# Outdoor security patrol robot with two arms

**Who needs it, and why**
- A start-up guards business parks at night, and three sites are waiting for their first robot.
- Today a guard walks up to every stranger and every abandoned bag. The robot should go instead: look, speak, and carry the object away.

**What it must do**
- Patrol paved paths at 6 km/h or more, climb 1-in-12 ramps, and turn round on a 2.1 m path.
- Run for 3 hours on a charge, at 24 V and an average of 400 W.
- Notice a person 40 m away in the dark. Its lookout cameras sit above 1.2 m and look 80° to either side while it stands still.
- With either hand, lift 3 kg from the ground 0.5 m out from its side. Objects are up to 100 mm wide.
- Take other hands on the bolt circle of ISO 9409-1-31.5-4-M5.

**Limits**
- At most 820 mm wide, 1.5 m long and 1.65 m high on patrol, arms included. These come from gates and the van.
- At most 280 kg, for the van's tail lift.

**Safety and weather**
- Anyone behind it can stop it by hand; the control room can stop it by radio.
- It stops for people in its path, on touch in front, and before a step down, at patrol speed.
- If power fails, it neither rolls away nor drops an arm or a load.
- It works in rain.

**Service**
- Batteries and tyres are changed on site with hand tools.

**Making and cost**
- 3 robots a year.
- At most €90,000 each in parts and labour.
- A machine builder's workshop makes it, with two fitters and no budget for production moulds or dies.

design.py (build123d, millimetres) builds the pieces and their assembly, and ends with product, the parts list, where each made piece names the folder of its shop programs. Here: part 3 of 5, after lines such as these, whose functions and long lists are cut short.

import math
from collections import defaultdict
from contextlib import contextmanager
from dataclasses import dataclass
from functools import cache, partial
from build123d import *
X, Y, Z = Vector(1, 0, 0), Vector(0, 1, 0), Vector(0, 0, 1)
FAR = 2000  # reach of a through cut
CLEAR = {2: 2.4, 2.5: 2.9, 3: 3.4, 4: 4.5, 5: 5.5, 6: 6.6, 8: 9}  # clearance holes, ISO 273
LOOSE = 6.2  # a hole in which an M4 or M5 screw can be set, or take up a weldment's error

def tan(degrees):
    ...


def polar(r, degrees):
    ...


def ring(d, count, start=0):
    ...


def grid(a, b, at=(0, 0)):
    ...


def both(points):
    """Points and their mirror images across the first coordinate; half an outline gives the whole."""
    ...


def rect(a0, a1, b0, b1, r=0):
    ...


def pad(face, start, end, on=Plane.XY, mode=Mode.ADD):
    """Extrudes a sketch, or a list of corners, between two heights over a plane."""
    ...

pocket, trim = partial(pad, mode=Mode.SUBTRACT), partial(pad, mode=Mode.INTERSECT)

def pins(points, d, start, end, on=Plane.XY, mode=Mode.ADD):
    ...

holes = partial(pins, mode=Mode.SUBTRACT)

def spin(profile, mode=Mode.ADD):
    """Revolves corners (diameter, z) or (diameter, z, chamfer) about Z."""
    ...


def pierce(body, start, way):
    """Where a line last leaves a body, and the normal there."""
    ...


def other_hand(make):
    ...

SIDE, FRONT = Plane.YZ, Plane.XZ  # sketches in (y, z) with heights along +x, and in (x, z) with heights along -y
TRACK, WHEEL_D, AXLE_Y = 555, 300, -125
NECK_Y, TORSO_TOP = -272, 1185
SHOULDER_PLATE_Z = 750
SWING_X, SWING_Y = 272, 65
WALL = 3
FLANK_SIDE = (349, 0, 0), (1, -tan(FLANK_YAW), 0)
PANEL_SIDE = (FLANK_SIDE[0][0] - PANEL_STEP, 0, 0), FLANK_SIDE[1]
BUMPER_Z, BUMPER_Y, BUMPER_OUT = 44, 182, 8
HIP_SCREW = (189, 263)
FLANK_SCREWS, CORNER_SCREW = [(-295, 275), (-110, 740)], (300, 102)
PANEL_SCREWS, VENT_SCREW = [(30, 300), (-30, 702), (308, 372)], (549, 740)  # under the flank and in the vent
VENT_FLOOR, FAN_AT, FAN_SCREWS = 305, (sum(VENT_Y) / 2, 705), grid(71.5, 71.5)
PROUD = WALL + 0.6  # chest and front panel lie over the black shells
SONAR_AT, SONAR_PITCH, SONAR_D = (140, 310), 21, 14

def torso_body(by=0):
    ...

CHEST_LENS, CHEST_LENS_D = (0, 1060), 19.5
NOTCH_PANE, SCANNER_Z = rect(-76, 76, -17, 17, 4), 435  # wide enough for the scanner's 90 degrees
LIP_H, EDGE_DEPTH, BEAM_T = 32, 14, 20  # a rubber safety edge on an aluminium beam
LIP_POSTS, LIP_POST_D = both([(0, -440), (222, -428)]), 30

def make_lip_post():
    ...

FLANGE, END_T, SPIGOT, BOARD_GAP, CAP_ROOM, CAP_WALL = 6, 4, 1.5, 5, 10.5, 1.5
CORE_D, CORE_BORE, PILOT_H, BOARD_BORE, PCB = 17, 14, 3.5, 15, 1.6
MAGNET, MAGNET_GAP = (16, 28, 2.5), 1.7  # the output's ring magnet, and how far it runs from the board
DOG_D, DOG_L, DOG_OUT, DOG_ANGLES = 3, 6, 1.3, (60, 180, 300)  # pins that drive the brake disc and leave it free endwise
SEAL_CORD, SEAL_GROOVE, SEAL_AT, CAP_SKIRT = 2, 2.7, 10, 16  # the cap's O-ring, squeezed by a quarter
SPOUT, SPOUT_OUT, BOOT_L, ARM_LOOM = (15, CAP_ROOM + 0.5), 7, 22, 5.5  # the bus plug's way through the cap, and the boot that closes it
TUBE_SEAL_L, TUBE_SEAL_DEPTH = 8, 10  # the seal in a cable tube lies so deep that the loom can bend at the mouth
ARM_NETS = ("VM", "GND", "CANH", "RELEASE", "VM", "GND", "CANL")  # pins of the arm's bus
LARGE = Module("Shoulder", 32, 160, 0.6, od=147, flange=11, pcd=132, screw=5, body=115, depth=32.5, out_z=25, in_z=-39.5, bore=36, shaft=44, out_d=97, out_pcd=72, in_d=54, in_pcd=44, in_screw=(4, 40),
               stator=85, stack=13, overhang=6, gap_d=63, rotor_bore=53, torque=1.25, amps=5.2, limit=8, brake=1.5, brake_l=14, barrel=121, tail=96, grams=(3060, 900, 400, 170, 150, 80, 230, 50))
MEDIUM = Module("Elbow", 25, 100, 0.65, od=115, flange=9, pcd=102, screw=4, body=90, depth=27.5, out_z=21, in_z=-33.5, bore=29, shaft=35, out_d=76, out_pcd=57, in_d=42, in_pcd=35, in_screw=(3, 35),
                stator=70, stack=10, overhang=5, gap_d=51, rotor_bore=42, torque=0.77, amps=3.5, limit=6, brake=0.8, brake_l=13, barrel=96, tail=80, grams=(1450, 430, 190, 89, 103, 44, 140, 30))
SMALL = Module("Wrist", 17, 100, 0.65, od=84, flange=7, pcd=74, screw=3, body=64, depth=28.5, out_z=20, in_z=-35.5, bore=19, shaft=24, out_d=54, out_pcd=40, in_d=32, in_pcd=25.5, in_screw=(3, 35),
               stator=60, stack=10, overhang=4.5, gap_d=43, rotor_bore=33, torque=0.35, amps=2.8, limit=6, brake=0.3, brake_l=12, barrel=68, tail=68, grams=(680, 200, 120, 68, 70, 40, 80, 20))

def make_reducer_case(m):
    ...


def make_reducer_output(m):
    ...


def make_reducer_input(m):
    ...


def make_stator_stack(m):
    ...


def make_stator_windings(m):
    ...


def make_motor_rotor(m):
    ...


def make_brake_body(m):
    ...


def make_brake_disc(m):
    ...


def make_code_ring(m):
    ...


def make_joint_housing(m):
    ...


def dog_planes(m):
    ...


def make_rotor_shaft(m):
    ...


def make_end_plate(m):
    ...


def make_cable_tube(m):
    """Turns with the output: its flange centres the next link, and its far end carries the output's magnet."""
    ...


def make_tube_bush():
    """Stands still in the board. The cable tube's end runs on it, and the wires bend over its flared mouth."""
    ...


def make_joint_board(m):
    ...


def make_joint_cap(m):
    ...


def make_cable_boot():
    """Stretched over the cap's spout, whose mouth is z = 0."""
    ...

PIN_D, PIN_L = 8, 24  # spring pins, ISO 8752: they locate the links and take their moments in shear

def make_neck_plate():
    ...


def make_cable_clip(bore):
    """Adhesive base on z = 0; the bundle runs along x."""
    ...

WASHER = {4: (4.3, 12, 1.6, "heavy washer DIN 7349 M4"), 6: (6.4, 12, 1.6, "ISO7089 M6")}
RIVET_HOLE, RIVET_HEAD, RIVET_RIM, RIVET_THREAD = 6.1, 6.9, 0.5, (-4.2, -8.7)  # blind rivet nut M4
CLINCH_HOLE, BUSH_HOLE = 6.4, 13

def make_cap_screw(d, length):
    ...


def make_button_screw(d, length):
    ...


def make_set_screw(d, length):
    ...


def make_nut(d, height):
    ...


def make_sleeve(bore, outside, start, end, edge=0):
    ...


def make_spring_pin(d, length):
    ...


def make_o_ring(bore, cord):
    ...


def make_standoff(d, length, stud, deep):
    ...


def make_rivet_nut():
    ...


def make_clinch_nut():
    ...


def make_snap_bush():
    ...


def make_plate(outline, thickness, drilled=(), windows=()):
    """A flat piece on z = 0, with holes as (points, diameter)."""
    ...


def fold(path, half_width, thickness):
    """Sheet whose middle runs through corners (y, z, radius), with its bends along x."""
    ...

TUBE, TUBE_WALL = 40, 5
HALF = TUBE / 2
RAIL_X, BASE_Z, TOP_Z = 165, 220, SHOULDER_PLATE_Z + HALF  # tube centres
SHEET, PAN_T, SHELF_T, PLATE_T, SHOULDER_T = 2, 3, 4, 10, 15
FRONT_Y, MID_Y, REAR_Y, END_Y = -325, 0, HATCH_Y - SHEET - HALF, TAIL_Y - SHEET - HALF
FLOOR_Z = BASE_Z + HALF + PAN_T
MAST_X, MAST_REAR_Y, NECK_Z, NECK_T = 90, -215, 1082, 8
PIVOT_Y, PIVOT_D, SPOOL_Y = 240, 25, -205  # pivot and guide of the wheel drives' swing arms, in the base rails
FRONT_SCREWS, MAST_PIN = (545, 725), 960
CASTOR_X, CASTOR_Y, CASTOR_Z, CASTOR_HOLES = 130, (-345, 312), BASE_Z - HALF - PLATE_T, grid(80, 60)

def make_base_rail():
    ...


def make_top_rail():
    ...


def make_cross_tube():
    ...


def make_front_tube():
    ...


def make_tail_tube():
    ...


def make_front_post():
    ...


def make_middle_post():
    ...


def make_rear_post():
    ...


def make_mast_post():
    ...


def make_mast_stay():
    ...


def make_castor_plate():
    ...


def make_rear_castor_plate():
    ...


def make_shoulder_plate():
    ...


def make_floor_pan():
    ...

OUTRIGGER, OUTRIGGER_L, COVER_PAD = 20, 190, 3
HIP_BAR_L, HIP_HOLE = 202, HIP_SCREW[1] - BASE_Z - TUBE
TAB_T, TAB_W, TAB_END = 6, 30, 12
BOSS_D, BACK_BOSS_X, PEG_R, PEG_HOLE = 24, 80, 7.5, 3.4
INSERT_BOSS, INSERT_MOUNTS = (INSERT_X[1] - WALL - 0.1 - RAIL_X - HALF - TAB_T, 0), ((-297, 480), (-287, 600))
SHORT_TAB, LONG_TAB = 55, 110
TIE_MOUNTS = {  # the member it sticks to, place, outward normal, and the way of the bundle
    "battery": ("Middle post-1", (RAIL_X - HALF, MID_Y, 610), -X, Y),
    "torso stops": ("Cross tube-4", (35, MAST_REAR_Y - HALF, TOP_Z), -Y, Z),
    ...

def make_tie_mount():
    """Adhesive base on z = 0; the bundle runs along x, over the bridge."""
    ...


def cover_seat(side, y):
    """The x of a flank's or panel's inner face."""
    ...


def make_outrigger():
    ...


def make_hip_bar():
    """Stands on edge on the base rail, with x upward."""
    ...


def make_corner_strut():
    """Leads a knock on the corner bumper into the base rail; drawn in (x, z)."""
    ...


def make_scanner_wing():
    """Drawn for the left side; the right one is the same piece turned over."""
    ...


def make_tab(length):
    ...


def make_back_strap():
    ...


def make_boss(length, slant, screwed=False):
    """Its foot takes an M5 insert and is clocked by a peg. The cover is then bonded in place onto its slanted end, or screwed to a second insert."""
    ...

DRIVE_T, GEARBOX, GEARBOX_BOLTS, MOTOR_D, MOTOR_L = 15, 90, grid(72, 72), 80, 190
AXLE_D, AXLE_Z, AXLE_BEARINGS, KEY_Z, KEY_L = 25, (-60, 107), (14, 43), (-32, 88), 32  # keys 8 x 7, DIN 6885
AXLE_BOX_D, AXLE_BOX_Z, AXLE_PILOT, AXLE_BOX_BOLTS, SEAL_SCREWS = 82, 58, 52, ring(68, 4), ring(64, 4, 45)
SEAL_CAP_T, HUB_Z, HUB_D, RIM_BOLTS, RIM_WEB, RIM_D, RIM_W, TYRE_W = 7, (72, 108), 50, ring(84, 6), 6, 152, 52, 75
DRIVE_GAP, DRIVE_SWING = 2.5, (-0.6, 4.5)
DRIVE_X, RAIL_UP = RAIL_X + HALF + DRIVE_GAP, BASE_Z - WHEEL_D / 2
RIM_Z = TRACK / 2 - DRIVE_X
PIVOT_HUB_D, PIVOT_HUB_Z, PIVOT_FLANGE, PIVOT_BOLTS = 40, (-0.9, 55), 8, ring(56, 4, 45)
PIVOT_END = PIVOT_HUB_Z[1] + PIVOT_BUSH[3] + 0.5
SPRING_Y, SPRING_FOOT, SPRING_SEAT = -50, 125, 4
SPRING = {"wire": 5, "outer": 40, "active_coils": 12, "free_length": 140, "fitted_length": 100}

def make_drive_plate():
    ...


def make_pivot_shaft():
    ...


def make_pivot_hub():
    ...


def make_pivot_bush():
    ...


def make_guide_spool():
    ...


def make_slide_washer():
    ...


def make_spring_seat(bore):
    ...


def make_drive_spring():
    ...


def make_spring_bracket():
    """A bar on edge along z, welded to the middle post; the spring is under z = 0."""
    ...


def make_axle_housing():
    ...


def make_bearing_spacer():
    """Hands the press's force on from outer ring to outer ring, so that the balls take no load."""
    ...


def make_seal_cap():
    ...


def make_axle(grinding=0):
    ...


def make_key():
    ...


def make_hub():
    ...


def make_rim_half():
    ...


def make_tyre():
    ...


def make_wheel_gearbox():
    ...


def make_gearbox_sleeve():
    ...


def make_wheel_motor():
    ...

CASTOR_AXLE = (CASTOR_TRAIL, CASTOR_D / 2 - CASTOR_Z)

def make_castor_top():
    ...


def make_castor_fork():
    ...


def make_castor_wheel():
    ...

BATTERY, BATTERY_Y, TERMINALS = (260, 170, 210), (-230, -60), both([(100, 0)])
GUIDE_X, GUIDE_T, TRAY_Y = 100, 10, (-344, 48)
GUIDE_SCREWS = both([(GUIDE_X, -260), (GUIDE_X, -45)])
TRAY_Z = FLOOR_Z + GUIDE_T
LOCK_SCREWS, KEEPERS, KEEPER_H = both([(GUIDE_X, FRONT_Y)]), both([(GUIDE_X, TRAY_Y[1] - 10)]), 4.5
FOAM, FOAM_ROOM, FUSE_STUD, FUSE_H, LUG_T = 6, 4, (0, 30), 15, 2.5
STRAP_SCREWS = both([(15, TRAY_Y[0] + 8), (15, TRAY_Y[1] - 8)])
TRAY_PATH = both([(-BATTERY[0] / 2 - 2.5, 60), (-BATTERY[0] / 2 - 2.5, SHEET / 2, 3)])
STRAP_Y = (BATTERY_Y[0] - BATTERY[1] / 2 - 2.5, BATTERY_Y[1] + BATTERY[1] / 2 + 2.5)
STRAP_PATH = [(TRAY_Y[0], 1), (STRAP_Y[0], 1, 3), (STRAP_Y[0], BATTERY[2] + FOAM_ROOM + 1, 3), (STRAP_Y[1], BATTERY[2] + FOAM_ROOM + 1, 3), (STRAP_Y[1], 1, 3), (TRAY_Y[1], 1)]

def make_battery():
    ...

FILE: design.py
def make_stud_cap():
    with BuildPart() as cap:
        spin([(11, 0), (14, 0), (14, 13, 2), (0, 13), (0, 11), (11, 11)])
    return cap.part


def make_tray_guide():
    return make_plate(rect(-15, 15, *TRAY_Y, 4), GUIDE_T, [([(0, y) for x, y in GUIDE_SCREWS if x > 0], 4), ([(0, y) for x, y in LOCK_SCREWS + KEEPERS if x > 0], LOOSE)])


def make_tray_keeper():
    """The tray's rear edge slides under its head."""
    with BuildPart() as keeper:
        spin([(CLEAR[5], 0), (12, 0), (12, SHEET + 0.5), (19, SHEET + 0.5, 1), (19, KEEPER_H), (CLEAR[5], KEEPER_H)])
    return keeper.part


def make_battery_pad():
    return make_plate(rect(-25, 25, STRAP_Y[0] + 10, STRAP_Y[1] - 10), FOAM)


def make_terminal_fuse():
    with BuildPart() as fuse:
        add(make_plate(rect(-11, 11, -11, FUSE_STUD[1] + 11, 3), 3, [([(0, 0)], CLEAR[6])]))
        pad(rect(-11, 11, FUSE_STUD[1] - 11, FUSE_STUD[1] + 11, 3), 3, FUSE_H)
        pins([FUSE_STUD], 6, FUSE_H, FUSE_H + 10)
    return fuse.part


def make_battery_tray():
    """Drawn with its length along x."""
    middle = sum(TRAY_Y) / 2
    with BuildPart() as tray:
        fold(TRAY_PATH, TRAY_Y[1] - middle, SHEET)
        holes([(y - middle, x) for x, y in LOCK_SCREWS], LOOSE, 0, SHEET)
        holes([(y - middle, x) for x, y in STRAP_SCREWS], CLINCH_HOLE, 0, SHEET)
        for x in (-60, 60):  # finger slots
            pocket(rect(TRAY_Y[0] + 8 - middle, TRAY_Y[0] + 26 - middle, x - 22, x + 22, 8), 0, SHEET)
        for x, y in KEEPERS:
            pocket(rect(y - middle - 7, FAR, x - 6.75, x + 6.75, 6), 0, SHEET)
    return tray.part


def make_battery_strap():
    with BuildPart() as strap:
        fold(STRAP_PATH, 30, SHEET)
        holes(STRAP_SCREWS, LOOSE, 0, SHEET)
    return strap.part


# ---------------------------------------------------------------- rack and sensors
RACK_X, RACK_Y, BUFFER_H, PILLAR_H = 138, (52, 348), 20, 150
RACK_POSTS = both([(RACK_X - 16, RACK_Y[0] + 16), (RACK_X - 16, REAR_Y - 34)])
SHELF_Z = [FLOOR_Z + BUFFER_H + SHELF_T + k * (PILLAR_H + SHELF_T) for k in range(3)]  # upper faces
MOTOR_WAYS, KNOB_Z = both([(45, 82)]), 40
BUS_BOARD, BUS_AT, BUS_LIFT = (220, 130), (0, 150), 10
# Sockets of the bus board: place, rail, fuse, and the nets that follow 24 V and 0 V. The drive rail VM comes through the contactors.
CAN = {line: (f"{line}_CANH", f"{line}_CANL") for line in ("LEFT", "RIGHT", "DRIVE", "HEAD", "SENSE")}
BUS_SOCKETS = {
    "left arm": ((88, -54), "VM", 15, CAN["LEFT"]), "right arm": ((-88, -54), "VM", 15, CAN["RIGHT"]), "pan": ((53, -54), "VM", 2, CAN["HEAD"]), "tilt": ((18, -54), "VM", 2, CAN["HEAD"]),
    "lamp": ((18, 20), "VBAT", 1, ()), "sensors": ((-18, 20), "VBAT", 2, CAN["SENSE"]), "left flank": ((88, 20), "VBAT", 1, ()), "right flank": ((-88, 20), "VBAT", 1, ()),
    "left wheel": ((88, 56), "VBAT", 2, CAN["DRIVE"]), "right wheel": ((-88, 56), "VBAT", 2, CAN["DRIVE"]), "safety": ((14, 56), "VBAT", 5, (*CAN["DRIVE"], "PRECHARGE")),
    "computer": ((53, 56), "VBAT", 5, sum(CAN.values(), ())), "release key": ((-53, 56), "VBAT", 3, ("RELEASE",)),
}
BUS_REFS = {name: f"J{k}" for k, name in enumerate(BUS_SOCKETS, 4)}
BUS_HOLES = grid(BUS_BOARD[0] - 12, BUS_BOARD[1] - 12) + grid(68, 72)
EAR, FLANGE_T, SENSOR_T = 14, 3, 5
SENSOR_Y = FRONT_Y - HALF - SENSOR_T  # front of the sensor plate
STUD_FOOT, STUD_L, LINK_SIZE = 3, 12, (20, 3)  # M6 power terminals, and the copper bars between them


def bus_nets(name):
    net, more = name.upper().replace(" ", "_"), BUS_SOCKETS[name][3]
    if name.endswith("arm"):
        return [{"VM": net, "CANH": more[0], "CANL": more[1]}.get(pin, pin) for pin in ARM_NETS]
    return [net, "GND", *more]


@dataclass(frozen=True)
class Unit:
    """A bought box on a flange with two screw ears. It stands on a shelf of the rack, on a scanner wing or under the castor plate, or on the sensor plate if shelf is None."""

    name: str
    sold_as: str
    size: tuple
    grams: int
    finish: str
    shelf: int | str | None
    places: tuple
    extra: str = ""
    lift: int = 0
    studs: tuple = ()

    def ears(self, at=(0, 0)):
        return [(at[0] + s * 25 * (self.extra == "knob"), at[1] + s * (self.size[1] + EAR) / 2) for s in (1, -1)]

    def place(self, at):
        return Pos(*at, self.lift) * Rot(0, 0, 180 * (self.shelf == "wing" and at[0] < 0))


UNITS = [
    Unit("Wheel driver", "brushless servo drive 24 V, 30 A, 60 A peak, CAN, two-channel safe torque off, brake output", (44, 120, 85), 900, "black anodised aluminium", 0, ((105, 200), (-105, 200)), "fins"),
    Unit("Contactor", "DC contactor 1-pole 150 A with mirror contact, suppressed coil 24 V", (50, 56, 90), 550, "dark grey plastic", 0, ((32, 235), (-32, 235)), studs=((-14, 0), (14, 0))),
    Unit("Main breaker", "battery isolator and circuit breaker 1-pole 100 A, with a tap fused 15 A on its battery side", (70, 40, 90), 380, "red plastic", 0, ((0, 312),), "knob", studs=((-20, 0), (20, 0))),
    Unit("Fuse box", "distribution block 150 A with negative bar and MIDI fuses, 2 x 40 A and 3 x 30 A", (130, 60, 90), 650, "black plastic", 0, ((0, 146),), studs=((-20, 14), (20, 14), (52, 0))),
    Unit("Charge socket", "charging socket 15 A with two pilot contacts and a spring lid", (60, 40, 60), 120, "black plastic", 0, ((66, 312),), "knob"),
    Unit("Release switch", "key switch 6 A with spring return, in a case", (60, 40, 60), 120, "black plastic", 0, ((-66, 312),), "knob"),
    Unit("Computer", "fanless vehicle computer 9-36 V 60 W with five CAN ports, video encoder, audio amplifier and Ethernet switch", (200, 120, 62), 3400, "black anodised aluminium", 1, ((0, 172),), "fins"),
    Unit("Brake chopper", "shunt regulator 30 V with resistor 0.4 ohm, 2 kW for 1 s, 100 W", (110, 50, 60), 700, "aluminium", 1, ((-35, 300),), "fins"),
    Unit("Safety relay", "configurable safety controller 24 V, 20 safe inputs, 8 safe outputs, CAN", (110, 70, 50), 450, "yellow plastic", 2, ((50, 290),)),
    Unit("Radio", "WLAN radio with remote stop receiver (two contacts), satellite receiver and inertial unit, USB, 5 W", (70, 70, 32), 420, "grey paint", 2, ((-55, 290),)),
    Unit("Rear scanner", "outdoor safety laser scanner 270 deg, 24 V 4 W, two OSSD outputs, Ethernet", (60, 56, 68), 650, "black plastic", "wing", ((265, 300), (-265, 300)), "drum"),
    Unit("Side camera", "sealed fisheye camera 160 deg, USB", (30, 26, 32), 90, "black plastic", "wing", ((308, 165), (-308, 165)), "eye", 70),
    Unit("Floor sensor", "optical drop-off sensor 24 V, two OSSD outputs", (36, 26, 36), 70, "black plastic", "under", ((0, 390),), "lens"),
    Unit("Front scanner", "outdoor safety laser scanner 90 deg, 24 V 4 W, two OSSD outputs, Ethernet", (60, 60, 88), 650, "black plastic", None, ((0, SCANNER_Z),), "lens"),
    Unit("Loudspeaker", "weatherproof loudspeaker 8 ohm 15 W", (150, 62, 90), 800, "black plastic", None, ((0, 285),)),
    Unit("Sonar", "ultrasonic range sensor 24 V, CAN", (42, 22, 14), 40, "black plastic", None, (SONAR_AT, (-SONAR_AT[0], SONAR_AT[1])), "heads", 80),
    Unit("Microwave detector", "24 GHz microwave person detector, 50 m, 24 V, CAN", (110, 80, 45), 700, "light grey plastic", None, ((0, 880),)),
    Unit("Chest camera", "sealed wide-angle camera with microphone, USB", (32, 26, 54), 110, "aluminium", None, (CHEST_LENS,), "lens"),
]
HEAD_CAMERA = Unit("Head camera", "day and night camera, USB", (32, 26, 26), 90, "black plastic", None, ((38, 1368), (-38, 1368)), "lens")
BY_NAME = {unit.name: unit for unit in (*UNITS, HEAD_CAMERA)}
POWER_LINKS = {  # unit, copy and stud
    "Breaker link": (("Main breaker", 0, 0), ("Contactor", 1, 0), ("Fuse box", 0, 0)),
    "Contactor link": (("Contactor", 1, 1), ("Contactor", 0, 0)),
    "Fuse link": (("Contactor", 0, 1), ("Fuse box", 0, 1)),
}
# Bosses in the torso's covers: the cover, the boss's foot, and the way it points.
TORSO_BOSSES = {
    "Apron low boss": ("Apron", (191, SENSOR_Y, 250), -Y),
    "Apron middle boss": ("Apron", (125, SENSOR_Y, 540), -Y),
    "Apron high boss": ("Apron", (140, SENSOR_Y, 700), -Y),
    "Front panel low boss": ("Front panel", (100, SENSOR_Y, 272), -Y),
    "Front panel high boss": ("Front panel", (115, SENSOR_Y, 440), -Y),
    "Bib boss": ("Chest", (0, SENSOR_Y, 600), -Y),
    "Chest boss": ("Chest", (40, SENSOR_Y, 1000), -Y),
    "Side low boss": ("Torso side", (RAIL_X + HALF + TAB_T, -395, 315), X),
    "Side middle boss": ("Torso side", (MAST_X + HALF + TAB_T, -245, 960), X),
    "Side high boss": ("Torso side", (MAST_X + HALF + TAB_T, -245, 1040), X),
    "Back low boss": ("Torso back", (BACK_BOSS_X, MAST_REAR_Y + HALF + TAB_T, 850), Y),
    "Back high boss": ("Torso back", (BACK_BOSS_X, MAST_REAR_Y + HALF + TAB_T, 1020), Y),
}


@cache
def boss_seat(name):
    """Length and slant of a boss that meets its cover's inner face, and the way it leans."""
    cover, foot, way = TORSO_BOSSES[name]
    inside = torso_body(WALL - PROUD if cover in ("Chest", "Front panel") else WALL)
    normal = pierce(inside, foot, way)[1]
    rim = [pierce(inside, Plane(foot, z_dir=way).from_local_coords(p), way)[0] for p in ring(BOSS_D, 12)]
    length = min((p - Vector(foot)).dot(normal) for p in rim) / normal.dot(way)
    return round(length - 0.06, 1), round(normal.get_angle(way), 1), normal - way * normal.dot(way)


def back_seats():
    for name, (cover, foot, way) in TORSO_BOSSES.items():
        if cover == "Torso back":
            length, slant, _ = boss_seat(name)
            yield from (Plane(Vector(p) + way * length, z_dir=way + Z * tan(slant)) for p in both([foot]))


def make_torso_boss(name):
    return make_boss(*boss_seat(name)[:2], TORSO_BOSSES[name][0] == "Torso back")


SOCKETS = {**{f"Micro-Fit 2x{n}": (3 * n + 1.2, 7.2, 6) for n in (2, 3, 4, 6, 7)}, "JST XH 4": (12.6, 6, 5), "JST XH 2": (7.6, 6, 5), "MR60": (19.3, 8.3, 8), "USB-A": (12.5, 5.1, 12), "USB-C": (8.4, 2.6, 6.5),
           "RJ45": (11.9, 6.9, 13), "SMA": (8.3, 8.3, 4)}  # width, height and depth of the opening
CLAMP_PITCH = 10
PORTS = {  # kind, the face it opens from, and its place on that face
    "Wheel driver": {"supply": ("ferrule", -Y, (0, 62)), "motor": ("MR60", -Y, (0, 40)), "feedback": ("Micro-Fit 2x4", -Y, (0, 20)), "torque off": ("JST XH 4", Y, (4, 66)),
                     "left bus": ("Micro-Fit 2x2", X, (40, 25)), "right bus": ("Micro-Fit 2x2", -X, (40, 25))},
    "Contactor": {"coil": ("JST XH 4", Z, (16, 21))},
    "Main breaker": {"tap": ("ferrule", -Y, (0, 45))},
    "Fuse box": {"left wheel": ("ferrule", -Y, (42, 62)), "right wheel": ("ferrule", -Y, (-42, 62)), "logic": ("ferrule", Z, (-45, -18)), "drives": ("ferrule", Z, (20, -18)), "chopper": ("ferrule", Z, (-48, 12)),
                 "charger": ("ferrule", Y, (0, 25))},
    "Charge socket": {"power": ("ferrule", -Y, (-12, 25)), "pilot": ("JST XH 2", Z, (10, 10))},
    "Release switch": {"contact": ("JST XH 2", Z, (0, 0))},
    "Computer": {"left camera": ("USB-A", -Y, (-20, 35)), "right camera": ("USB-A", -Y, (-42, 35)), "chest camera": ("USB-A", -Y, (-75, 35)), "front scanner": ("RJ45", -Y, (40, 35)), "audio": ("JST XH 2", -Y, (65, 35)),
                 "left side": ("USB-A", X, (5, 30)), "right side": ("USB-A", -X, (5, 30)), "left scanner": ("RJ45", X, (28, 30)), "right scanner": ("RJ45", -X, (28, 30)),
                 "bus": ("Micro-Fit 2x6", Y, (60, 30)), "radio": ("USB-A", -X, (50, 30))},
    "Brake chopper": {"rail": ("ferrule", -X, (-14, 30))},
    "Rear scanner": {"data": ("RJ45", -X, (0, 20)), "safe": ("JST XH 4", -X, (0, 48))},
    "Side camera": {"data": ("USB-C", -X, (0, 16))},
    "Floor sensor": {"safe": ("JST XH 4", -Y, (0, 25))},
    "Safety relay": {"bus": ("Micro-Fit 2x3", Z, (-40, 0)), "radio": ("JST XH 4", Z, (-40, 22)), "front scanner": ("JST XH 4", Z, (-40, -22)), "bumper": ("Micro-Fit 2x3", Z, (-18, -22)), "torso stops": ("JST XH 4", Z, (4, -22)),
                     "right scanner": ("JST XH 4", Z, (-15, 11)), "left scanner": ("JST XH 4", Z, (38, 11)), "tail stops": ("JST XH 4", Z, (15, 0)), "outputs": ("Micro-Fit 2x7", Z, (38, -22))},
    "Radio": {"data": ("USB-C", -X, (-15, 18)), "aerial": ("SMA", Z, (0, -20)), "stop": ("JST XH 4", Z, (15, 22))},
    "Front scanner": {"data": ("RJ45", Y, (10, 50)), "safe": ("JST XH 4", Y, (-15, 30))},
    "Loudspeaker": {"audio": ("JST XH 2", Y, (55, 30))},
    "Sonar": {"in": ("JST XH 4", -Z, (10, 0)), "out": ("JST XH 4", -Z, (-10, 0))},
    "Microwave detector": {"bus": ("JST XH 4", -Z, (0, 0))},
    "Chest camera": {"data": ("USB-C", -Z, (0, 0))},
    "Head camera": {"data": ("USB-C", -Z, (0, 0))},
}


def port_plane(unit, port):
    (_, out, (a, b)), (width, length, height) = PORTS[unit.name][port], unit.size
    if out.Z:
        return Plane((a, b, height * (out.Z > 0)), x_dir=X, z_dir=out)
    return Plane((a, out.Y * length / 2, b), x_dir=X, z_dir=out) if out.Y else Plane((out.X * width / 2, a, b), x_dir=Y, z_dir=out)


def socket(kind, mouth):
    if kind == "ferrule":
        holes(both([(CLAMP_PITCH / 2, 0)]), 6.5, -10, 0, mouth)
    else:
        width, height, depth = SOCKETS[kind]
        pocket(rect(-width / 2, width / 2, -height / 2, height / 2), -depth, 0, mouth)


def make_unit(unit):
    width, length, height = unit.size
    with BuildPart() as case:
        pad(rect(-width / 2, width / 2, -length / 2 - EAR, length / 2 + EAR, 3), 0, FLANGE_T)
        pad(rect(-width / 2, width / 2, -length / 2, length / 2, 3), FLANGE_T, height)
        holes(unit.ears(), CLEAR[4], 0, FLANGE_T)
        if unit.extra == "fins":
            for x in range(6 - width // 2, width // 2 - 8, 9):
                pocket(rect(x, x + 5, -length, length), height - 8, height)
        elif unit.extra == "knob":
            pins([(0, KNOB_Z)], 30, -length / 2 - 48, -length / 2, FRONT)
        elif unit.extra == "drum":
            pins([(0, 0)], 50, height, height + 36)
        elif unit.extra == "lens":
            pins([(0, 0)], 0.6 * width, height, height + 10)
        elif unit.extra == "heads":
            pins(both([(SONAR_PITCH / 2, 0)]), SONAR_D, height, height + 18)
        elif unit.extra == "eye":
            pins([(0, height - 13)], 16, width / 2, width / 2 + 10, SIDE)
        if unit.studs:
            pins(unit.studs, 16, height, height + STUD_FOOT)
            pins(unit.studs, 6, height, height + STUD_FOOT + STUD_L)
        for port, (kind, *_) in PORTS[unit.name].items():
            socket(kind, port_plane(unit, port))
    return case.part


def stud_at(name, number, stud):
    return tuple(Vector(BY_NAME[name].places[number]) + Vector(BY_NAME[name].studs[stud]))[:2]


def make_power_link(name):
    studs, (width, thick) = [stud_at(*stud) for stud in POWER_LINKS[name]], LINK_SIZE
    with BuildPart() as link:
        with BuildSketch():
            for start, end in zip(studs, studs[1:]):
                SlotCenterPoint((Vector(start) + Vector(end)) / 2, end, width)
        extrude(amount=thick)
        holes(studs, CLEAR[6], 0, thick)
    return link.part


def make_shelf(level):
    ears = [p for unit in UNITS if unit.shelf == level for at in unit.places for p in unit.ears(at)]
    own = {0: [(MOTOR_WAYS, 40)], 2: [([(BUS_AT[0] + x, BUS_AT[1] + y) for x, y in BUS_HOLES], 3)]}
    return make_plate(rect(-RACK_X, RACK_X, *RACK_Y, 8), SHELF_T, [(RACK_POSTS, CLEAR[6]), (ears, 4), *own.get(level, [])])

def make_rubber_mount():
    with BuildPart() as mount:
        pins([(0, 0)], 25, 0, BUFFER_H)
        holes([(0, 0)], 6, 0, 8)
        holes([(0, 0)], 6, BUFFER_H - 8, BUFFER_H)
    return mount.part


def make_bus_board():
    return make_plate(rect(-BUS_BOARD[0] / 2, BUS_BOARD[0] / 2, -BUS_BOARD[1] / 2, BUS_BOARD[1] / 2), PCB, [(BUS_HOLES, 3.2)])


SENSOR_BOLTS, SENSOR_PINS = both([(RAIL_X, z) for z in FRONT_SCREWS]), both([(MAST_X, MAST_PIN)])  # the front hangs on two pins, and comes off with four screws


def make_sensor_plate():
    mounted = [(unit, at) for unit in UNITS if unit.shelf is None for at in unit.places]
    outline = both([(201, 232, 5), (201, 268, 5), (178, 282, 5), (178, 740, 20), (112, 960, 20), (100, 1070, 5), (22, 1070, 5), (22, 1087, 5)])
    feet = {name: Vector(foot) for name, (_, foot, way) in TORSO_BOSSES.items() if way == -Y}
    pegs = [foot + boss_seat(name)[2].normalized() * PEG_R for name, foot in feet.items()]
    drilled = [(SENSOR_BOLTS + both([(p.X, p.Z) for p in feet.values()]), LOOSE), (both([(round(p.X, 2), round(p.Z, 2)) for p in pegs]), PEG_HOLE), (SENSOR_PINS, PIN_D + 0.5),
               ([p for unit, at in mounted for p in unit.ears(at)], 4), ([at for _, at in mounted if at[1] > TOP_Z], 24)]
    return make_plate(outline, SENSOR_T, drilled, [rect(-100, 100, 630, 810, 20), rect(-95, 95, 490, 570, 20), rect(50, 135, 335, 410, 12), rect(-135, -50, 335, 410, 12)])


BEACON_D, BEACON_BASE, BEACON_H, FAN, FAN_T = 64, 14, 73, 80, 25
BEACON_PORT = "JST XH 2", Plane((0, 0, -16), x_dir=X, z_dir=-Z)


def make_beacon_base():
    with BuildPart() as base:
        spin([(0, -16), (20, -16), (20, 0), (BEACON_D + 2, 0), (BEACON_D + 2, BEACON_BASE, 1), (30, BEACON_BASE), (30, BEACON_BASE + 50), (0, BEACON_BASE + 50)])
        socket(*BEACON_PORT)
    return base.part


def make_beacon_lens():
    top = BEACON_BASE + BEACON_H
    ribs = [(BEACON_D - 1.5 * (k % 2), BEACON_BASE + 6 * k) for k in range(11)]
    with BuildPart() as lens:
        spin([(BEACON_D - 6, BEACON_BASE), *ribs, (BEACON_D, top, 3), (0, top), (0, top - 3), (BEACON_D - 6, top - 3)])
    return lens.part


def make_fan():
    with BuildPart() as fan:
        pad(rect(-FAN / 2, FAN / 2, -FAN / 2, FAN / 2, 4), 0, FAN_T)
        holes([(0, 0)], FAN - 4, 0, FAN_T)
        pins([(0, 0)], 34, 2, FAN_T)
        for k in range(7):
            pad([polar(15, 360 / 7 * k), polar(FAN / 2 - 1, 360 / 7 * k + 10), polar(FAN / 2 - 1, 360 / 7 * k + 32), polar(15, 360 / 7 * k + 30)], 10, 13)
        holes(FAN_SCREWS, 4, 0, FAN_T)
    return fan.part


STOP_PORT = "JST XH 4", Plane((0, 0, -44), x_dir=X, z_dir=-Z)


def make_stop_button():
    with BuildPart() as button:
        spin([(0, -44), (21, -44), (21, -14), (22, -14), (22, 0), (29.5, 0), (29.5, 11), (20, 11), (20, 20), (40, 24), (40, 39, 5), (0, 39)])
        socket(*STOP_PORT)
    return button.part


# ---------------------------------------------------------------- parts list and order of assembly
# Screws in metal are set with medium thread locker. A bought unit is drawn as its envelope, in one material
ALLOY, STRONG, SHEET_ALLOY, STEEL, SHEET_STEEL = "aluminium 6061-T6", "aluminium 7075-T6", "aluminium 5052-H32", "mild steel S235", "steel DC01"
WHITE, BLACK, SMOKED, BRIGHT, DARK = "#f1efe6 paint", "#141412 paint", "#0b0b0d plastic", "aluminium", "black anodised aluminium"
PITCH = {2.5: 0.45, 3: 0.5, 4: 0.7, 5: 0.8, 6: 1, 8: 1.25, 20: 1.5, 22: 1}
HANDS = {"Left": 1, "Right": -1}
HERE = Location()

pieces, shapes, places, bodies = {}, {}, defaultdict(list), defaultdict(list, chassis=[])
joins, joints, stops, springs, couples, drives, tools, wheels, harnesses, order = ([] for _ in range(10))
frames, benches, modules, caps, boots, tube_seals, clips = [("chassis", HERE)], [order], {}, {}, {}, {}, defaultdict(list)


def at(origin=(0, 0, 0), z=Z, x=None):
    return Plane(origin, x_dir=x, z_dir=z).location


def up(z):
    return Pos(0, 0, z)


def plain(vector):
    return [round(v, 4) + 0.0 for v in vector]


def spot(point=(0, 0, 0)):
    return plain((frames[-1][1] * Pos(*point)).position)


def toward(way):
    return plain((frames[-1][1] * Pos(*way)).position - frames[-1][1].position)


def sided(vector, s):
    x, y, z = vector
    return Vector(s * x, y, z)


@contextmanager
def on(body=None, place=HERE):
    """What follows belongs to this body, and is placed from this frame."""
    frames.append((body or frames[-1][0], frames[-1][1] * place))
    yield
    frames.pop()


def way_in(labels, come, travel, onward):
    """From its place outward: a move in the local frame, then any further ones in the robot's."""
    if onward:
        return {"put": labels, "path": [toward(come * travel), *map(plain, onward)]}
    return {"put": labels, "from": toward(come), "travel": travel}


@contextmanager
def bench(name, come, travel, onward=()):
    """What follows is built aside and then fitted as one."""
    benches.append([])
    yield
    steps = benches.pop()
    benches[-1] += [{"group": name, "steps": steps}, way_in(["@" + name], come, travel, onward)]


def made(name, make, material=ALLOY, finish=BRIGHT):
    if name not in pieces:
        pieces[name], shapes[name] = {"folder": name.lower().replace(" ", "_"), "material": material, "finish": finish}, make()
    return name


def handed(hand, name, make, material, finish):
    return made(f"{hand} {name}", make if hand == "Left" else partial(other_hand, make), material, finish)


def bought(name, make, sold_as, material=None, finish=None, grams=None, **more):
    if name not in pieces:
        pieces[name], shapes[name] = {k: v for k, v in dict(bought=sold_as, material=material, finish=finish, grams=grams, **more).items() if v}, make()
    return name


def threads(points, d, start, end, male=False):
    return [{"male": male, "d": d, "pitch": PITCH[d], "from": plain((*p, start)), "to": plain((*p, end))} for p in points]


def latest(name):
    return f"{name}-{len(places[name])}"


def copy(name, place=HERE, body=None, **joined):
    places[name].append(frames[-1][1] * place)
    label = latest(name)
    bodies[body or frames[-1][0]].append(label)
    joins.extend([label, other, kind] for kind, others in joined.items() for other in ([others] if isinstance(others, str) else others))
    return label


def step(labels, come=Z, travel=120, onward=()):
    benches[-1].append(way_in(labels, come, travel, onward) if benches[-1] else {"put": labels})
    return labels


def put(name, place=HERE, come=Z, travel=120, body=None, **joined):
    labels = step([copy(name, p, body, **joined) for p in (place if isinstance(place, list) else [place])], come, travel)
    return labels if isinstance(place, list) else labels[0]


def screws(d, length, points, height, side=1, plane=Plane.XY, button=False, travel=0, onward=()):
    """Screws whose heads bear at a height over a plane, on its upper side or (side = -1) its lower."""
    size, kind = f"M{d:g}x{length:g}", ("Button screw", make_button_screw, "ISO7380") if button else ("Cap screw", make_cap_screw, "ISO4762")
    name = bought(f"{kind[0]} {size}", partial(kind[1], d, length), f"{kind[2]} {size}")
    return step([copy(name, at(plane.from_local_coords((*p, height)), plane.z_dir * side)) for p in points], plane.z_dir * side, travel or length + 2, onward)


def standoffs(d, length, points, height, side=1, plane=Plane.XY):
    stud, deep = min(length - 1.5, 10 if d == 6 else d + 2), min(length - 1, 2.5 * d)
    tapped = threads([(0, 0)], d, 0, -stud, True) + threads([(0, 0)], d, length, length - deep)
    name = bought(f"Standoff M{d:g}x{length:g}", partial(make_standoff, d, length, stud, deep), f"hexagon standoff M{d:g} x {length:g}, male and female", "steel", "zinc steel", threads=tapped)
    return put(name, [at(plane.from_local_coords((*p, height)), plane.z_dir * side) for p in points], plane.z_dir * side, stud + 4)


def washers(d, points, height, side=1):
    """Gives the height at which the screws then bear."""
    bore, outside, thick, sold_as = WASHER[d]
    put(bought(f"Washer M{d}", partial(make_sleeve, bore, outside, 0, thick), sold_as, "steel", "zinc steel"), [at((*p, height), Z * side) for p in points], Z * side, 20)
    return height + side * thick


def nut(place, come=Z, travel=20):
    put(bought("Nut M6", partial(make_nut, 6, 5.2), "ISO4032 M6"), place, come, travel)


def terminal_nuts(spots):
    for place in spots:
        nut(place)
        put(bought("Stud cap", make_stud_cap, "insulating cap for an M6 terminal nut", "rubber", "black rubber"), place * up(0.5), travel=20, press=latest("Nut M6"))


def rivet_nuts(points, height, tube):
    name = bought("Rivet nut", make_rivet_nut, "steel rivet nut M4 with a reduced head, for walls to 3, as set", "steel", "zinc steel", 1.1, threads=threads([(0, 0)], 4, *RIVET_THREAD), set=True)
    put(name, [Pos(*p, height) for p in points], travel=15, stake=tube)


def clinch_nuts(points, underside, sheet):
    put(bought("Clinch nut", make_clinch_nut, "CLINCH M5"), [at((*p, underside), -Z) for p in points], -Z, 60, press=sheet)


def snap_bush(place, host):
    with on(place=place):
        put(bought("Snap bush", make_snap_bush, f"cable snap bush for a {BUSH_HOLE} hole", "PA6", "black plastic", flexible=True), travel=15, snap=host)


def set_screw(length, tip, z):
    put(bought(f"Set screw M4x{length}", partial(make_set_screw, 4, length), f"ISO4026 M4x{length}"), at((tip + length, 0, z), X), X, length + 1)


def spring_pin(place, host, d=PIN_D, length=PIN_L):
    with on(place=place):
        put(bought(f"Spring pin {d}x{length}", partial(make_spring_pin, d, length), f"spring pin ISO 8752 {d} x {length}, stainless", "stainless steel 420", "steel"), travel=length + 4, press=host)


def insert(d, length, place, host):
    with on(place=place):
        put(bought(f"Insert M{d}", partial(make_sleeve, d, d + 1, -length, 0), f"INSERT M{d}x{length}"), travel=length + 2, press=host)  # knurled, and melted in


def panel_nut(d, panel):
    name = bought(f"Panel nut M{d}", partial(make_nut, d, 5), f"panel nut M{d} x {PITCH[d]}", "PA6", "black plastic", 3, threads=threads([(0, 0)], d, 0, 5))
    put(name, up(-panel - 5), -Z, 45)


def clip(link, place, host, bore=ARM_LOOM):
    with on(place=place):
        label = put(bought(f"Cable clip {bore}", partial(make_cable_clip, bore), f"self-adhesive cable clip {bore}", "PA6", "white plastic"), travel=20, glue=host)
        clips[link].append({"by": label, "at": spot((0, 0, 2.5 + bore / 2)), "along": toward(X)})


BEARINGS = {6005: (25, 32, 47, 12), 6805: (25, 28.8, 37, 7), 6804: (20, 23.8, 32, 7)}  # bore, inner ring, outside, width


def bearing(number, z, come, turning, still):
    """Sealed, with C3 play; balls and seals are left out."""
    bore, ring_d, outside, width = BEARINGS[number]
    rings = (("inner", bore, ring_d, turning), ("outer", ring_d + 0.5, outside, still))
    return step([copy(bought(f"Bearing {number} {which} ring", partial(make_sleeve, a, b, 0, width, 0.3), f"BEARING {number}"), up(z), body) for which, a, b, body in rings], come, 90)


def joint(name, parent, child, axis=Z, where=(0, 0, 0), kind="hinge", **more):
    joints.append({"name": name, "type": kind, "on": parent, "moves": child, "at": spot(where), "axis": toward(axis), **more})


def copies(name):
    return [place * shapes[name] for place in places[name]]


# ---------------------------------------------------------------- chassis
def cover_mounts(s):
    """Where the flank and its panel are screwed on, at their inner faces."""
    seats = lambda side, points: [Vector(s * cover_seat(side, y), y, z) for y, z in points]
    return seats(FLANK_SIDE, [HIP_SCREW, CORNER_SCREW, *FLANK_SCREWS]), [*seats(PANEL_SIDE, PANEL_SCREWS), Vector(s * (VENT_FLOOR - WALL), *VENT_SCREW)]


def build_frame():
    base = {s: copy(made("Base rail", make_base_rail), at((s * RAIL_X, 0, BASE_Z), Y, X * s)) for s in (1, -1)}
    step(list(base.values()))
    cross = made("Cross tube", make_cross_tube)
    ties = put(made("Front tube", make_front_tube), [at((0, FRONT_Y, BASE_Z), X, Y)], weld=base.values())
    ties = ties + put(cross, [at((0, y, BASE_Z), X, Y) for y in (MID_Y, REAR_Y)], weld=base.values())
    nose = put(made("Castor plate", make_castor_plate), Pos(0, CASTOR_Y[0], CASTOR_Z), -Z, weld=[*base.values(), ties[0]])
    put(made("Rear castor plate", make_rear_castor_plate), Pos(0, CASTOR_Y[1], CASTOR_Z), -Z, weld=[*base.values(), ties[2]])
    put(made("Lip post", make_lip_post), [Pos(*p, BUMPER_Z + LIP_H) for p in LIP_POSTS], -Z, 60, weld=nose)
    floor = put(made("Floor pan", make_floor_pan), up(BASE_Z + HALF), weld=[*base.values(), *ties])
    kinds = {FRONT_Y: made("Front post", make_front_post), MID_Y: made("Middle post", make_middle_post), REAR_Y: made("Rear post", make_rear_post)}
    posts = {(s, y): put(name, Pos(s * RAIL_X, y) * Rot(0, 0, 180 * (y == FRONT_Y)), weld=base[s]) for y, name in kinds.items() for s in (1, -1)}
    shoulders = put(made("Shoulder plate", make_shoulder_plate), Pos(0, SWING_Y, SHOULDER_PLATE_Z - SHOULDER_T), weld=[posts[s, MID_Y] for s in (1, -1)])
    top = [put(made("Top rail", make_top_rail), at((s * RAIL_X, 0, TOP_Z), Y, -X), weld=[posts[s, FRONT_Y], posts[s, REAR_Y], shoulders]) for s in (1, -1)]
    ties = put(cross, [at((0, y, TOP_Z), X, Y) for y in (FRONT_Y, MAST_REAR_Y, REAR_Y)], weld=top)
    put(made("Tail tube", make_tail_tube), at((0, END_Y, TOP_Z), X, -Z), weld=top)
    mast = {s: put(made("Mast post", make_mast_post), Pos(s * MAST_X, FRONT_Y) * Rot(0, 0, 180), weld=ties[0]) for s in (1, -1)}
    stay = put(made("Mast stay", make_mast_stay), Pos(0, MAST_REAR_Y), weld=ties[1])
    put(made("Neck plate", make_neck_plate), Pos(0, NECK_Y, NECK_Z - NECK_T), weld=[*mast.values(), stay])
    for s, rail in zip((1, -1), top):
        hip, _, *tips = (at(seat - X * (s * COVER_PAD), X * s, Z) for seats in cover_mounts(s) for seat in seats)
        put(made("Hip bar", make_hip_bar), hip * Pos(-HIP_HOLE, 0), weld=base[s])
        put(made("Corner strut", make_corner_strut), at((0, CORNER_SCREW[0] + s * OUTRIGGER / 2, 0), Y * -s, X * s), X * s, weld=base[s])
        for tip, member in zip(tips, (posts[s, FRONT_Y], rail, posts[s, MID_Y], posts[s, MID_Y], posts[s, REAR_Y], rail)):
            put(made("Outrigger", make_outrigger), tip, X * s, weld=member)
        put(made("Spring bracket", make_spring_bracket), at(spring_end(s, SPRING["fitted_length"] + SPRING_SEAT + HALF), Y, Z), X * s, weld=posts[s, MID_Y])
        put(made("Scanner wing", make_scanner_wing), at((0, 0, SHELF_Z[1] - TAB_T * (s > 0)), Z * s, X * s), X * s, weld=posts[s, REAR_Y])
        put(made("Short tab", partial(make_tab, SHORT_TAB)), [at((s * (RAIL_X + HALF), *p), X * s, Y) for p in INSERT_MOUNTS], X * s, weld=posts[s, FRONT_Y])
        for cover, (x, y, z), _ in TORSO_BOSSES.values():
            if cover == "Torso side":
                put(made("Long tab", partial(make_tab, LONG_TAB)), at((s * (x - TAB_T), y, z), X * s, Y * (y - FRONT_Y)), X * s, weld=mast[s] if z > TOP_Z else posts[s, FRONT_Y])
    put(made("Back strap", make_back_strap), [at((0, y - TAB_T, z), Y, X) for cover, (_, y, z), _ in TORSO_BOSSES.values() if cover == "Torso back"], Y, weld=stay)
    shaft = put(made("Pivot shaft", make_pivot_shaft, "stainless steel 304", "steel"), at((0, PIVOT_Y, BASE_Z), X, Z), X, 450)
    for s in (1, -1):
        spring_pin(at((s * RAIL_X, PIVOT_Y, BASE_Z + HALF), -Z), shaft, length=TUBE)
        spring_pin(at((s * MAST_X, FRONT_Y - HALF + PIN_L / 2, MAST_PIN), -Y), mast[s])
    put(made("Tray guide", make_tray_guide, "acetal (POM)", "white plastic"), [Pos(s * GUIDE_X, 0, FLOOR_Z) for s in (1, -1)])
    screws(4, 12, GUIDE_SCREWS, BASE_Z + HALF, -1)
    clinch_nuts(KEEPERS, BASE_Z + HALF, floor)
    put(made("Tray keeper", make_tray_keeper, STEEL, "zinc steel"), [Pos(*p, TRAY_Z) for p in KEEPERS])
    screws(5, 20, KEEPERS, TRAY_Z + KEEPER_H)
    for host, where, normal, along in TIE_MOUNTS.values():
        put(bought("Tie mount", make_tie_mount, "self-adhesive cable tie mount 19 x 19", "PA6", "white plastic"), at(where, normal, along), (normal - along).normalized(), 70, glue=host)


def build_castor(name, x, y):
    sold_as = "swivel castor 125 mm, 200 kg, elastic polyurethane tread"
    with on(place=Pos(x, y, CASTOR_Z)):
        parts = step([copy(bought("Castor top", make_castor_top, sold_as, "steel", "zinc steel", 400)),
                      copy(bought("Castor fork", make_castor_fork, sold_as, "steel", "zinc steel", 700), body=f"{name} fork"),
                      copy(bought("Castor wheel", make_castor_wheel, sold_as, "PA6", "dark grey plastic", 600), at((0, *CASTOR_AXLE), X), f"{name} wheel")], -Z, 20)
        screws(8, 12, CASTOR_HOLES, -3, -1)
        joint(f"{name} swivel", "chassis", f"{name} fork")
        joint(f"{name} wheel", f"{name} fork", f"{name} wheel", X, (0, *CASTOR_AXLE))
        wheels.append([f"{name} wheel", parts[2]])


def spring_end(s, height):
    return [s * (DRIVE_X + DRIVE_T / 2), SPRING_Y, WHEEL_D / 2 + SPRING_FOOT + SPRING_SEAT + height]


def end_screw(height):
    put(bought("Hub washer", partial(make_sleeve, 8.4, 32, 0, 3), "washer 8.4 x 32 x 3", "steel", "zinc steel"), up(height))
    put(bought("Lock washer", partial(make_sleeve, 8.7, 13.5, 0, 2.5), "wedge lock washer pair M8", "steel", "zinc steel"), up(height + 3))
    screws(8, 20, [(0, 0)], height + 5.5)


def build_wheel_drive(hand, s):
    name, arm, swing = (f"{hand.lower()} {what}" for what in ("wheel", "drive", "suspension"))
    pivot, guide = (Pos(RAIL_UP, s * (AXLE_Y - y)) for y in (PIVOT_Y, SPOOL_Y))
    gearmotor = "brushless servo motor 24 V 600 W 3000 rpm with bevel gearbox 24:1 with hollow shaft 25, encoder and 2 Nm spring brake with hand release"
    key = bought("Parallel key", make_key, "parallel key DIN 6885 A 8 x 7 x 32", "steel", "steel")
    with on(place=at((s * DRIVE_X, AXLE_Y, WHEEL_D / 2), X * s, Z)):
        washer = made("Slide washer", make_slide_washer, "acetal (POM)", "white plastic")
        put(washer, guide * up(-DRIVE_GAP))
        with on(arm), bench(f"{name} drive", Z, 280):
            plate = put(handed(hand, "drive plate", make_drive_plate, ALLOY, BRIGHT), Rot(0, 0, 90 - 90 * s))
            housing = put(made("Axle housing", make_axle_housing, STRONG))
            screws(6, 20, AXLE_BOX_BOLTS, 6.5, -1)
            with bench(f"{name} axle", Z, 130):
                axle = put(made("Axle", make_axle, "steel C45", "steel"), body=name)
                for z, come in zip(AXLE_BEARINGS, (-Z, Z)):
                    if come == Z:
                        put(made("Bearing spacer", make_bearing_spacer))
                    inner, outer = bearing(6005, z, come, name, arm)
                    joins.extend([[inner, axle, "press"], [outer, housing, "press"]])
            cap = put(made("Seal cap", make_seal_cap))
            screws(4, 16, SEAL_SCREWS, AXLE_BOX_Z + SEAL_CAP_T)
            put(bought("Lip seal", partial(make_sleeve, 30, 40.25, 0, SEAL_CAP_T, 0.5), "radial shaft seal 30 x 40 x 7", "rubber NBR", "black rubber", 7), up(AXLE_BOX_Z), press=cap)
            put(bought("Seal race", partial(make_sleeve, AXLE_D + 0.02, 30, -17, 0, 0.3), "hardened inner ring IR 25 x 30 x 17", "steel", "steel"), up(HUB_Z[0]), body=name)
            put(key, at((AXLE_D / 2 - 4, 0, KEY_Z[0]), X, Y), X, 20, name)
            unit = step([copy(bought("Wheel gearbox", make_wheel_gearbox, gearmotor, "aluminium", "grey paint", 3200, threads=threads(GEARBOX_BOLTS, 6, 0, -12)), Rot(0, 0, -90 * s)),
                         copy(bought("Gearbox sleeve", make_gearbox_sleeve, gearmotor, "steel", "steel", 1100), body=name),
                         copy(bought("Wheel motor", make_wheel_motor, gearmotor, "steel", "black paint", 3900), Rot(0, 0, -90 * s))], -Z, 70)
            screws(6, 25, GEARBOX_BOLTS, DRIVE_T)
            with on(place=pivot):
                hub = put(made("Pivot hub", make_pivot_hub))
                screws(6, 20, PIVOT_BOLTS, DRIVE_T + PIVOT_FLANGE)
                for z, out in zip(PIVOT_HUB_Z, (-Z, Z)):
                    put(bought("Pivot bush", make_pivot_bush, "flanged plain bush 25 x 28 x 16.5, flange 35, plastic", "PA6", "dark grey plastic"), at((0, 0, z), out), out, 30, press=hub)
            with on(place=at((SPRING_FOOT, s * (AXLE_Y - SPRING_Y), DRIVE_T / 2), X)):
                put(made("Lower spring seat", partial(make_spring_seat, CLEAR[6])))
                screws(6, 25, [(0, 0)], SPRING_SEAT + 10)
                spring = put(made("Drive spring", make_drive_spring, "spring steel", "black paint"), up(SPRING_SEAT), body="chassis")
                put(made("Upper spring seat", partial(make_spring_seat, 6)), at((0, 0, SPRING["fitted_length"] + 2 * SPRING_SEAT), -Z), body="chassis")
        screws(6, 50, [(s * (AXLE_Y - SPRING_Y), DRIVE_T / 2)], SPRING_FOOT + SPRING["fitted_length"] + 2 * SPRING_SEAT + TUBE, plane=SIDE)
        with on(place=pivot):
            end_screw(PIVOT_END)
        with on(place=guide):  # the drive goes on hanging down, with its spring slack, and is jacked up for the spool
            put(washer, up(DRIVE_T + 0.3))
            spool = put(made("Guide spool", make_guide_spool, STEEL, "zinc steel"))
            screws(8, 25, [(0, 0)], -DRIVE_GAP - TUBE_WALL, -1, travel=110)
        joint(swing, "chassis", arm, Z * s, tuple(pivot.position), range=list(DRIVE_SWING))  # the wheel drops only where the ground falls away under it
        stops.extend({"joint": swing, "at": angle, "between": [plate, spool]} for angle in DRIVE_SWING)
        springs.append({"copy": spring, "from": [arm, spring_end(s, 0)], "to": ["chassis", spring_end(s, SPRING["fitted_length"])]})
        with on(name):
            put(key, at((AXLE_D / 2 - 4, 0, KEY_Z[1]), X, Y), X, 20)
            put(made("Wheel hub", make_hub, "steel C45", "zinc steel"))
            end_screw(HUB_Z[1])
            rim = made("Rim half", make_rim_half, STEEL, "zinc steel")
            put(rim, at((0, 0, RIM_Z), -Z, X))
            tyre = put(bought("Tyre", make_tyre, "foam-filled tyre 300 x 75 for a 6 inch split rim", "rubber", "black rubber", 3000), up(RIM_Z))
            put(rim, up(RIM_Z))
            screws(8, 20, RIM_BOLTS, RIM_Z + RIM_WEB)
        joint(name, arm, name, Z * s)
    wheels.append([name, tyre])
    drives.append({"joint": name, "by": unit[:2], "rated": 41, "peak": 80, "speed": 744, "brake": True})


def fit_unit(unit):
    studs = threads(unit.studs, 6, unit.size[2] + STUD_FOOT, unit.size[2] + STUD_FOOT + STUD_L, True)
    name = bought(unit.name, partial(make_unit, unit), unit.sold_as, "aluminium" if "aluminium" in unit.finish else "ABS", unit.finish, unit.grams, threads=studs)
    ears = [p for where in unit.places for p in unit.ears(where)]
    if unit.lift:
        standoffs(4, unit.lift, ears, 0)
    put(name, [unit.place(where) for where in unit.places])
    screws(4, 8, ears, unit.lift + FLANGE_T)


def stand(shelf):
    return {None: at((0, SENSOR_Y, 0), -Y, X), "wing": up(SHELF_Z[1]), "under": at((0, 0, CASTOR_Z), -Z, X), **dict(enumerate(map(up, SHELF_Z)))}[shelf]


def fit_units(shelf):
    for unit in UNITS:
        if unit.shelf == shelf:
            fit_unit(unit)


def fit_power_links():
    with on(place=up(BY_NAME["Contactor"].size[2] + STUD_FOOT)):
        for name, studs in POWER_LINKS.items():
            put(made(name, partial(make_power_link, name), "copper", "red paint"))
            terminal_nuts([Pos(*stud_at(*stud), LINK_SIZE[1]) for stud in studs])
        terminal_nuts([Pos(*stud_at(name, 0, -1), LUG_T) for name in ("Main breaker", "Fuse box")])


def build_rack():
    tapped = threads([(0, 0)], 6, 0, 8) + threads([(0, 0)], 6, BUFFER_H, BUFFER_H - 8)
    with bench("rack", Y, 330):
        put(bought("Rubber mount", make_rubber_mount, "rubber-metal mount 25 x 20, M6 female both ends", "rubber", "black rubber", 25, threads=tapped), [Pos(*p, FLOOR_Z) for p in RACK_POSTS])
        for level, name in enumerate(("Power shelf", "Computer shelf", "Top shelf")):
            with on(place=up(SHELF_Z[level])):
                put(made(name, partial(make_shelf, level)), up(-SHELF_T))
                standoffs(6, PILLAR_H, RACK_POSTS, 0) if level < 2 else screws(6, 12, RACK_POSTS, 0)
                fit_units(level)
                if level == 0:
                    fit_power_links()
        with on(place=Pos(*BUS_AT, SHELF_Z[2])):
            standoffs(3, BUS_LIFT, BUS_HOLES, 0)
            put(made("Bus board", make_bus_board, "FR4", "green plastic"), up(BUS_LIFT))
            screws(3, 6, BUS_HOLES, BUS_LIFT + PCB)
    screws(6, 10, RACK_POSTS, BASE_Z + HALF, -1)
    for shelf in ("wing", "under"):
        with on(place=stand(shelf)):
            fit_units(shelf)


def build_battery_drawer():
    studs = threads(TERMINALS, 6, BATTERY[2] + 5, BATTERY[2] + 17, True)
    with bench("battery drawer", -Y, 420):
        clinch_nuts(STRAP_SCREWS, TRAY_Z, put(made("Battery tray", make_battery_tray, SHEET_STEEL, "dark grey paint"), at((0, sum(TRAY_Y) / 2, TRAY_Z), Z, Y)))
        for y in BATTERY_Y:
            with on(place=Pos(0, y, TRAY_Z + SHEET)):
                put(bought("Battery", make_battery, "sealed lead battery 12 V 75 Ah", "ABS", "dark grey plastic", 24000, threads=studs))
                for post in TERMINALS:
                    with on(place=Pos(*post, BATTERY[2] + 5)):
                        if (y, post) == (BATTERY_Y[0], TERMINALS[0]):
                            put(bought("Terminal fuse", make_terminal_fuse, "battery terminal fuse 125 A with holder, M6", "brass", "black plastic", 70, threads=threads([FUSE_STUD], 6, FUSE_H, FUSE_H + 10, True)))
                            terminal_nuts([up(3), Pos(*FUSE_STUD, FUSE_H + LUG_T)])
                        else:
                            terminal_nuts([up(LUG_T)])  # over the lead's ring terminal
        with on(place=up(TRAY_Z + SHEET)), bench("battery strap", Z, 230):
            strap = put(made("Battery strap", make_battery_strap, SHEET_STEEL, "dark grey paint"))
            put(bought("Battery pad", make_battery_pad, "self-adhesive foam tape 50 x 6", "foam", "black rubber"), up(BATTERY[2] + FOAM_ROOM - FOAM), -Z, 230, glue=strap)
        screws(5, 8, STRAP_SCREWS, TRAY_Z + 2 * SHEET)
    screws(5, 20, LOCK_SCREWS, TRAY_Z + SHEET)


# ---------------------------------------------------------------- arms
def build_module(m, name, case, output, turn):
    """A joint module is built on the bench and screwed into the ring of its link; its cap follows the wiring."""
    rotor, kind = f"{name} rotor", m.name
    gear = f"hollow strain wave reducer unit, size {m.size}, {m.ratio}:1, sealed, with crossed roller output bearing and input bearings"
    motor = f"frameless brushless motor {m.stator:g} x {m.stack:g}, 24 V, {m.torque} Nm, {m.amps} A"
    brake = f"spring-applied brake 24 V, {m.brake} Nm"
    part = lambda what, make, *data, **more: bought(f"{kind} {what}", partial(make, m), *data, **more)
    own = lambda what, make, *data: made(f"{kind} {what}", partial(make, m), *data)
    with on(case):
        with bench(f"{name} module", Z, 110):
            housing = put(own("housing", make_joint_housing, STRONG, DARK))
            stator = step([copy(part("stator", make_stator_stack, motor, "steel", "steel", m.grams[3]), glue=housing), copy(part("windings", make_stator_windings, motor, "copper", "copper", m.grams[4]))])
            with bench(f"{name} reducer", Z, 90):
                unit = step([copy(part("reducer case", make_reducer_case, gear, "steel", "blackened steel", m.grams[0])),
                             copy(part("reducer output", make_reducer_output, gear, "steel", "steel", m.grams[1], threads=threads(ring(m.out_pcd, 12), m.screw, m.out_z, m.out_z - 2 * m.screw)), Rot(0, 0, turn), output),
                             copy(part("wave generator", make_reducer_input, gear, "steel", "steel", m.grams[2], threads=threads(ring(m.in_pcd, 3), m.in_screw[0], m.in_z, m.in_z + 5)), body=rotor)])
                with on(rotor):
                    shaft = put(own("rotor shaft", make_rotor_shaft, STRONG), come=-Z)
                    screws(*m.in_screw, ring(m.in_pcd, 3), m.shaft_z, -1)
                    magnets = put(part("rotor", make_motor_rotor, "magnet rotor of " + motor, "steel", "steel", m.grams[5]), come=-Z, glue=shaft)
                    for plane in dog_planes(m):
                        spring_pin(at(plane.origin, plane.z_dir, Z), shaft, DOG_D, DOG_L)
            screws(m.screw, m.flange + 5, m.case_screws, m.flange)
            with bench(f"{name} brake", -Z, 40):
                put(own("end plate", make_end_plate, STRONG, DARK))
                step([copy(part("brake", make_brake_body, brake, "steel", "zinc steel", m.grams[6], threads=threads(m.brake_screws, 2.5, m.plate_z, m.plate_z + 6))),
                      copy(part("brake disc", make_brake_disc, brake, "steel", "steel", m.grams[7]), body=rotor)])
                screws(2.5, 8, m.brake_screws, m.end_z, -1)
            screws(2.5, 8, m.end_screws, m.end_z, -1)
            put(part("code ring", make_code_ring, f"reflective optical code ring, bore {m.rotor_bore - 1:g} H6", "aluminium", "chrome", 6), come=-Z, body=rotor, press=shaft)
            with on(output):
                tube = put(own("cable tube", make_cable_tube), glue=unit[1])
                put(bought("Output magnet", partial(make_sleeve, *MAGNET[:2], 0, MAGNET[2]), "diametric ring magnet {} x {} x {}".format(*MAGNET), "steel", "chrome", 8), up(m.board_z + MAGNET_GAP), -Z, glue=tube)
                if name.endswith(OPEN_AXES):
                    seal_tube(m, name, tube)
            standoffs(2.5, BOARD_GAP, m.board_posts, m.end_z, -1)
            with bench(f"{name} board", -Z, 40):
                board = put(own("driver board", make_joint_board, "FR4", "green plastic"), at((0, 0, m.board_z), -Z, X))
                put(made("Tube bush", make_tube_bush, "acetal (POM)", "white plastic"), up(m.board_z), press=board)
            screws(2.5, 5, m.board_posts[1::2], m.board_z - PCB, -1)
        screws(m.screw, 5 * m.screw + 5, m.link_screws, m.flange)
        size = f"{m.tail - 3}x{SEAL_CORD}"
        put(bought(f"O-ring {size}", partial(make_o_ring, m.tail - 3, SEAL_CORD), f"ORING {size}"), up(m.groove_z + SEAL_GROOVE / 2), -Z, 45)
    modules[name] = (m, case, frames[-1][1], len(places[f"{kind} housing"]))
    return stator[0], magnets, unit


def seal_tube(m, name, tube):
    """The seal grips the loom and goes round with the output; the loom twists inside the tube."""
    make = partial(make_sleeve, ARM_LOOM, CORE_BORE + 1, -TUBE_SEAL_L / 2, TUBE_SEAL_L / 2, 0.8)
    with on(place=up(m.out_z + PILOT_H - TUBE_SEAL_DEPTH - TUBE_SEAL_L / 2)):
        seal = put(bought("Tube seal", make, f"cable gland sealing insert {CORE_BORE + 1} x {TUBE_SEAL_L}, for a 5 to 6 mm cable", "rubber EPDM", "black rubber"), travel=25, press=tube)
        tube_seals[name] = {"by": seal, "at": spot(), "along": toward(Z)}


def close_module(name):
    m, case, place, _ = modules[name]
    with on(case, place):
        cap = caps[name] = put(made(f"{m.name} cap", partial(make_joint_cap, m), "PA12", "black plastic"), come=-Z, travel=38)
        screws(2.5, 8, m.board_posts[::2], m.board_z - PCB - 3, -1, travel=20)
        with on(place=at(m.spout, X, Y)):
            boot = put(bought("Cable boot", make_cable_boot, "sealing boot for an 8-way plug and a 5 mm cable", "rubber EPDM", "black rubber"), travel=8, press=cap)
            boots[name] = {"by": boot, "at": spot((0, 0, BOOT_L - 2)), "along": toward(Z), "after": boot}

ARM_AXES = {  # module, range, degrees a second
    "swing": (MEDIUM, (0, 180), 30),
    "shoulder": (LARGE, (-60, 90), 30),
    "elbow": (MEDIUM, (0, 175), 40),
    "wrist pitch": (SMALL, (-90, 90), 60),
    "wrist roll": (SMALL, (-150, 150), 90),
}
OPEN_AXES = ("swing", "shoulder", "wrist pitch")  # their cable tubes end in the weather; the others end in the elbow hub and in the gripper
CLEAR_POSES = {  # where the arm's other joints stand while one runs through its whole range; the controller keeps the arm off the body
    "swing": {"shoulder": 90, "elbow": 120},
    "shoulder": {"swing": 90, "elbow": 175, "wrist pitch": -60},
    "elbow": {"swing": 90, "shoulder": 20, "wrist pitch": -90},
    "wrist pitch": {"swing": 90, "elbow": 150},
    "wrist roll": {"swing": 90, "elbow": 150},
}


def build_axis(side, axis_name, parent, child, axis, housed_in_child=False, turn=0):
    (m, travel, speed), name = ARM_AXES[axis_name], f"{side} {axis_name}"
    case, output = (child, parent) if housed_in_child else (parent, child)
    stator, magnets, unit = build_module(m, name, case, output, turn)
    joint(name, parent, child, axis, range=list(travel), after={f"{side} {other}": angle for other, angle in CLEAR_POSES[axis_name].items()})
    joint(f"{name} rotor", case, f"{name} rotor", -axis if housed_in_child else axis)
    couples.append({"follows": f"{name} rotor", "drive": name, "ratio": -m.ratio, "between": [unit[2], unit[0 if housed_in_child else 1]], "unit": True})
    drives.append({"joint": name, "by": [stator, magnets], "rated": m.rated, "peak": m.peak, "speed": speed, "brake": True})
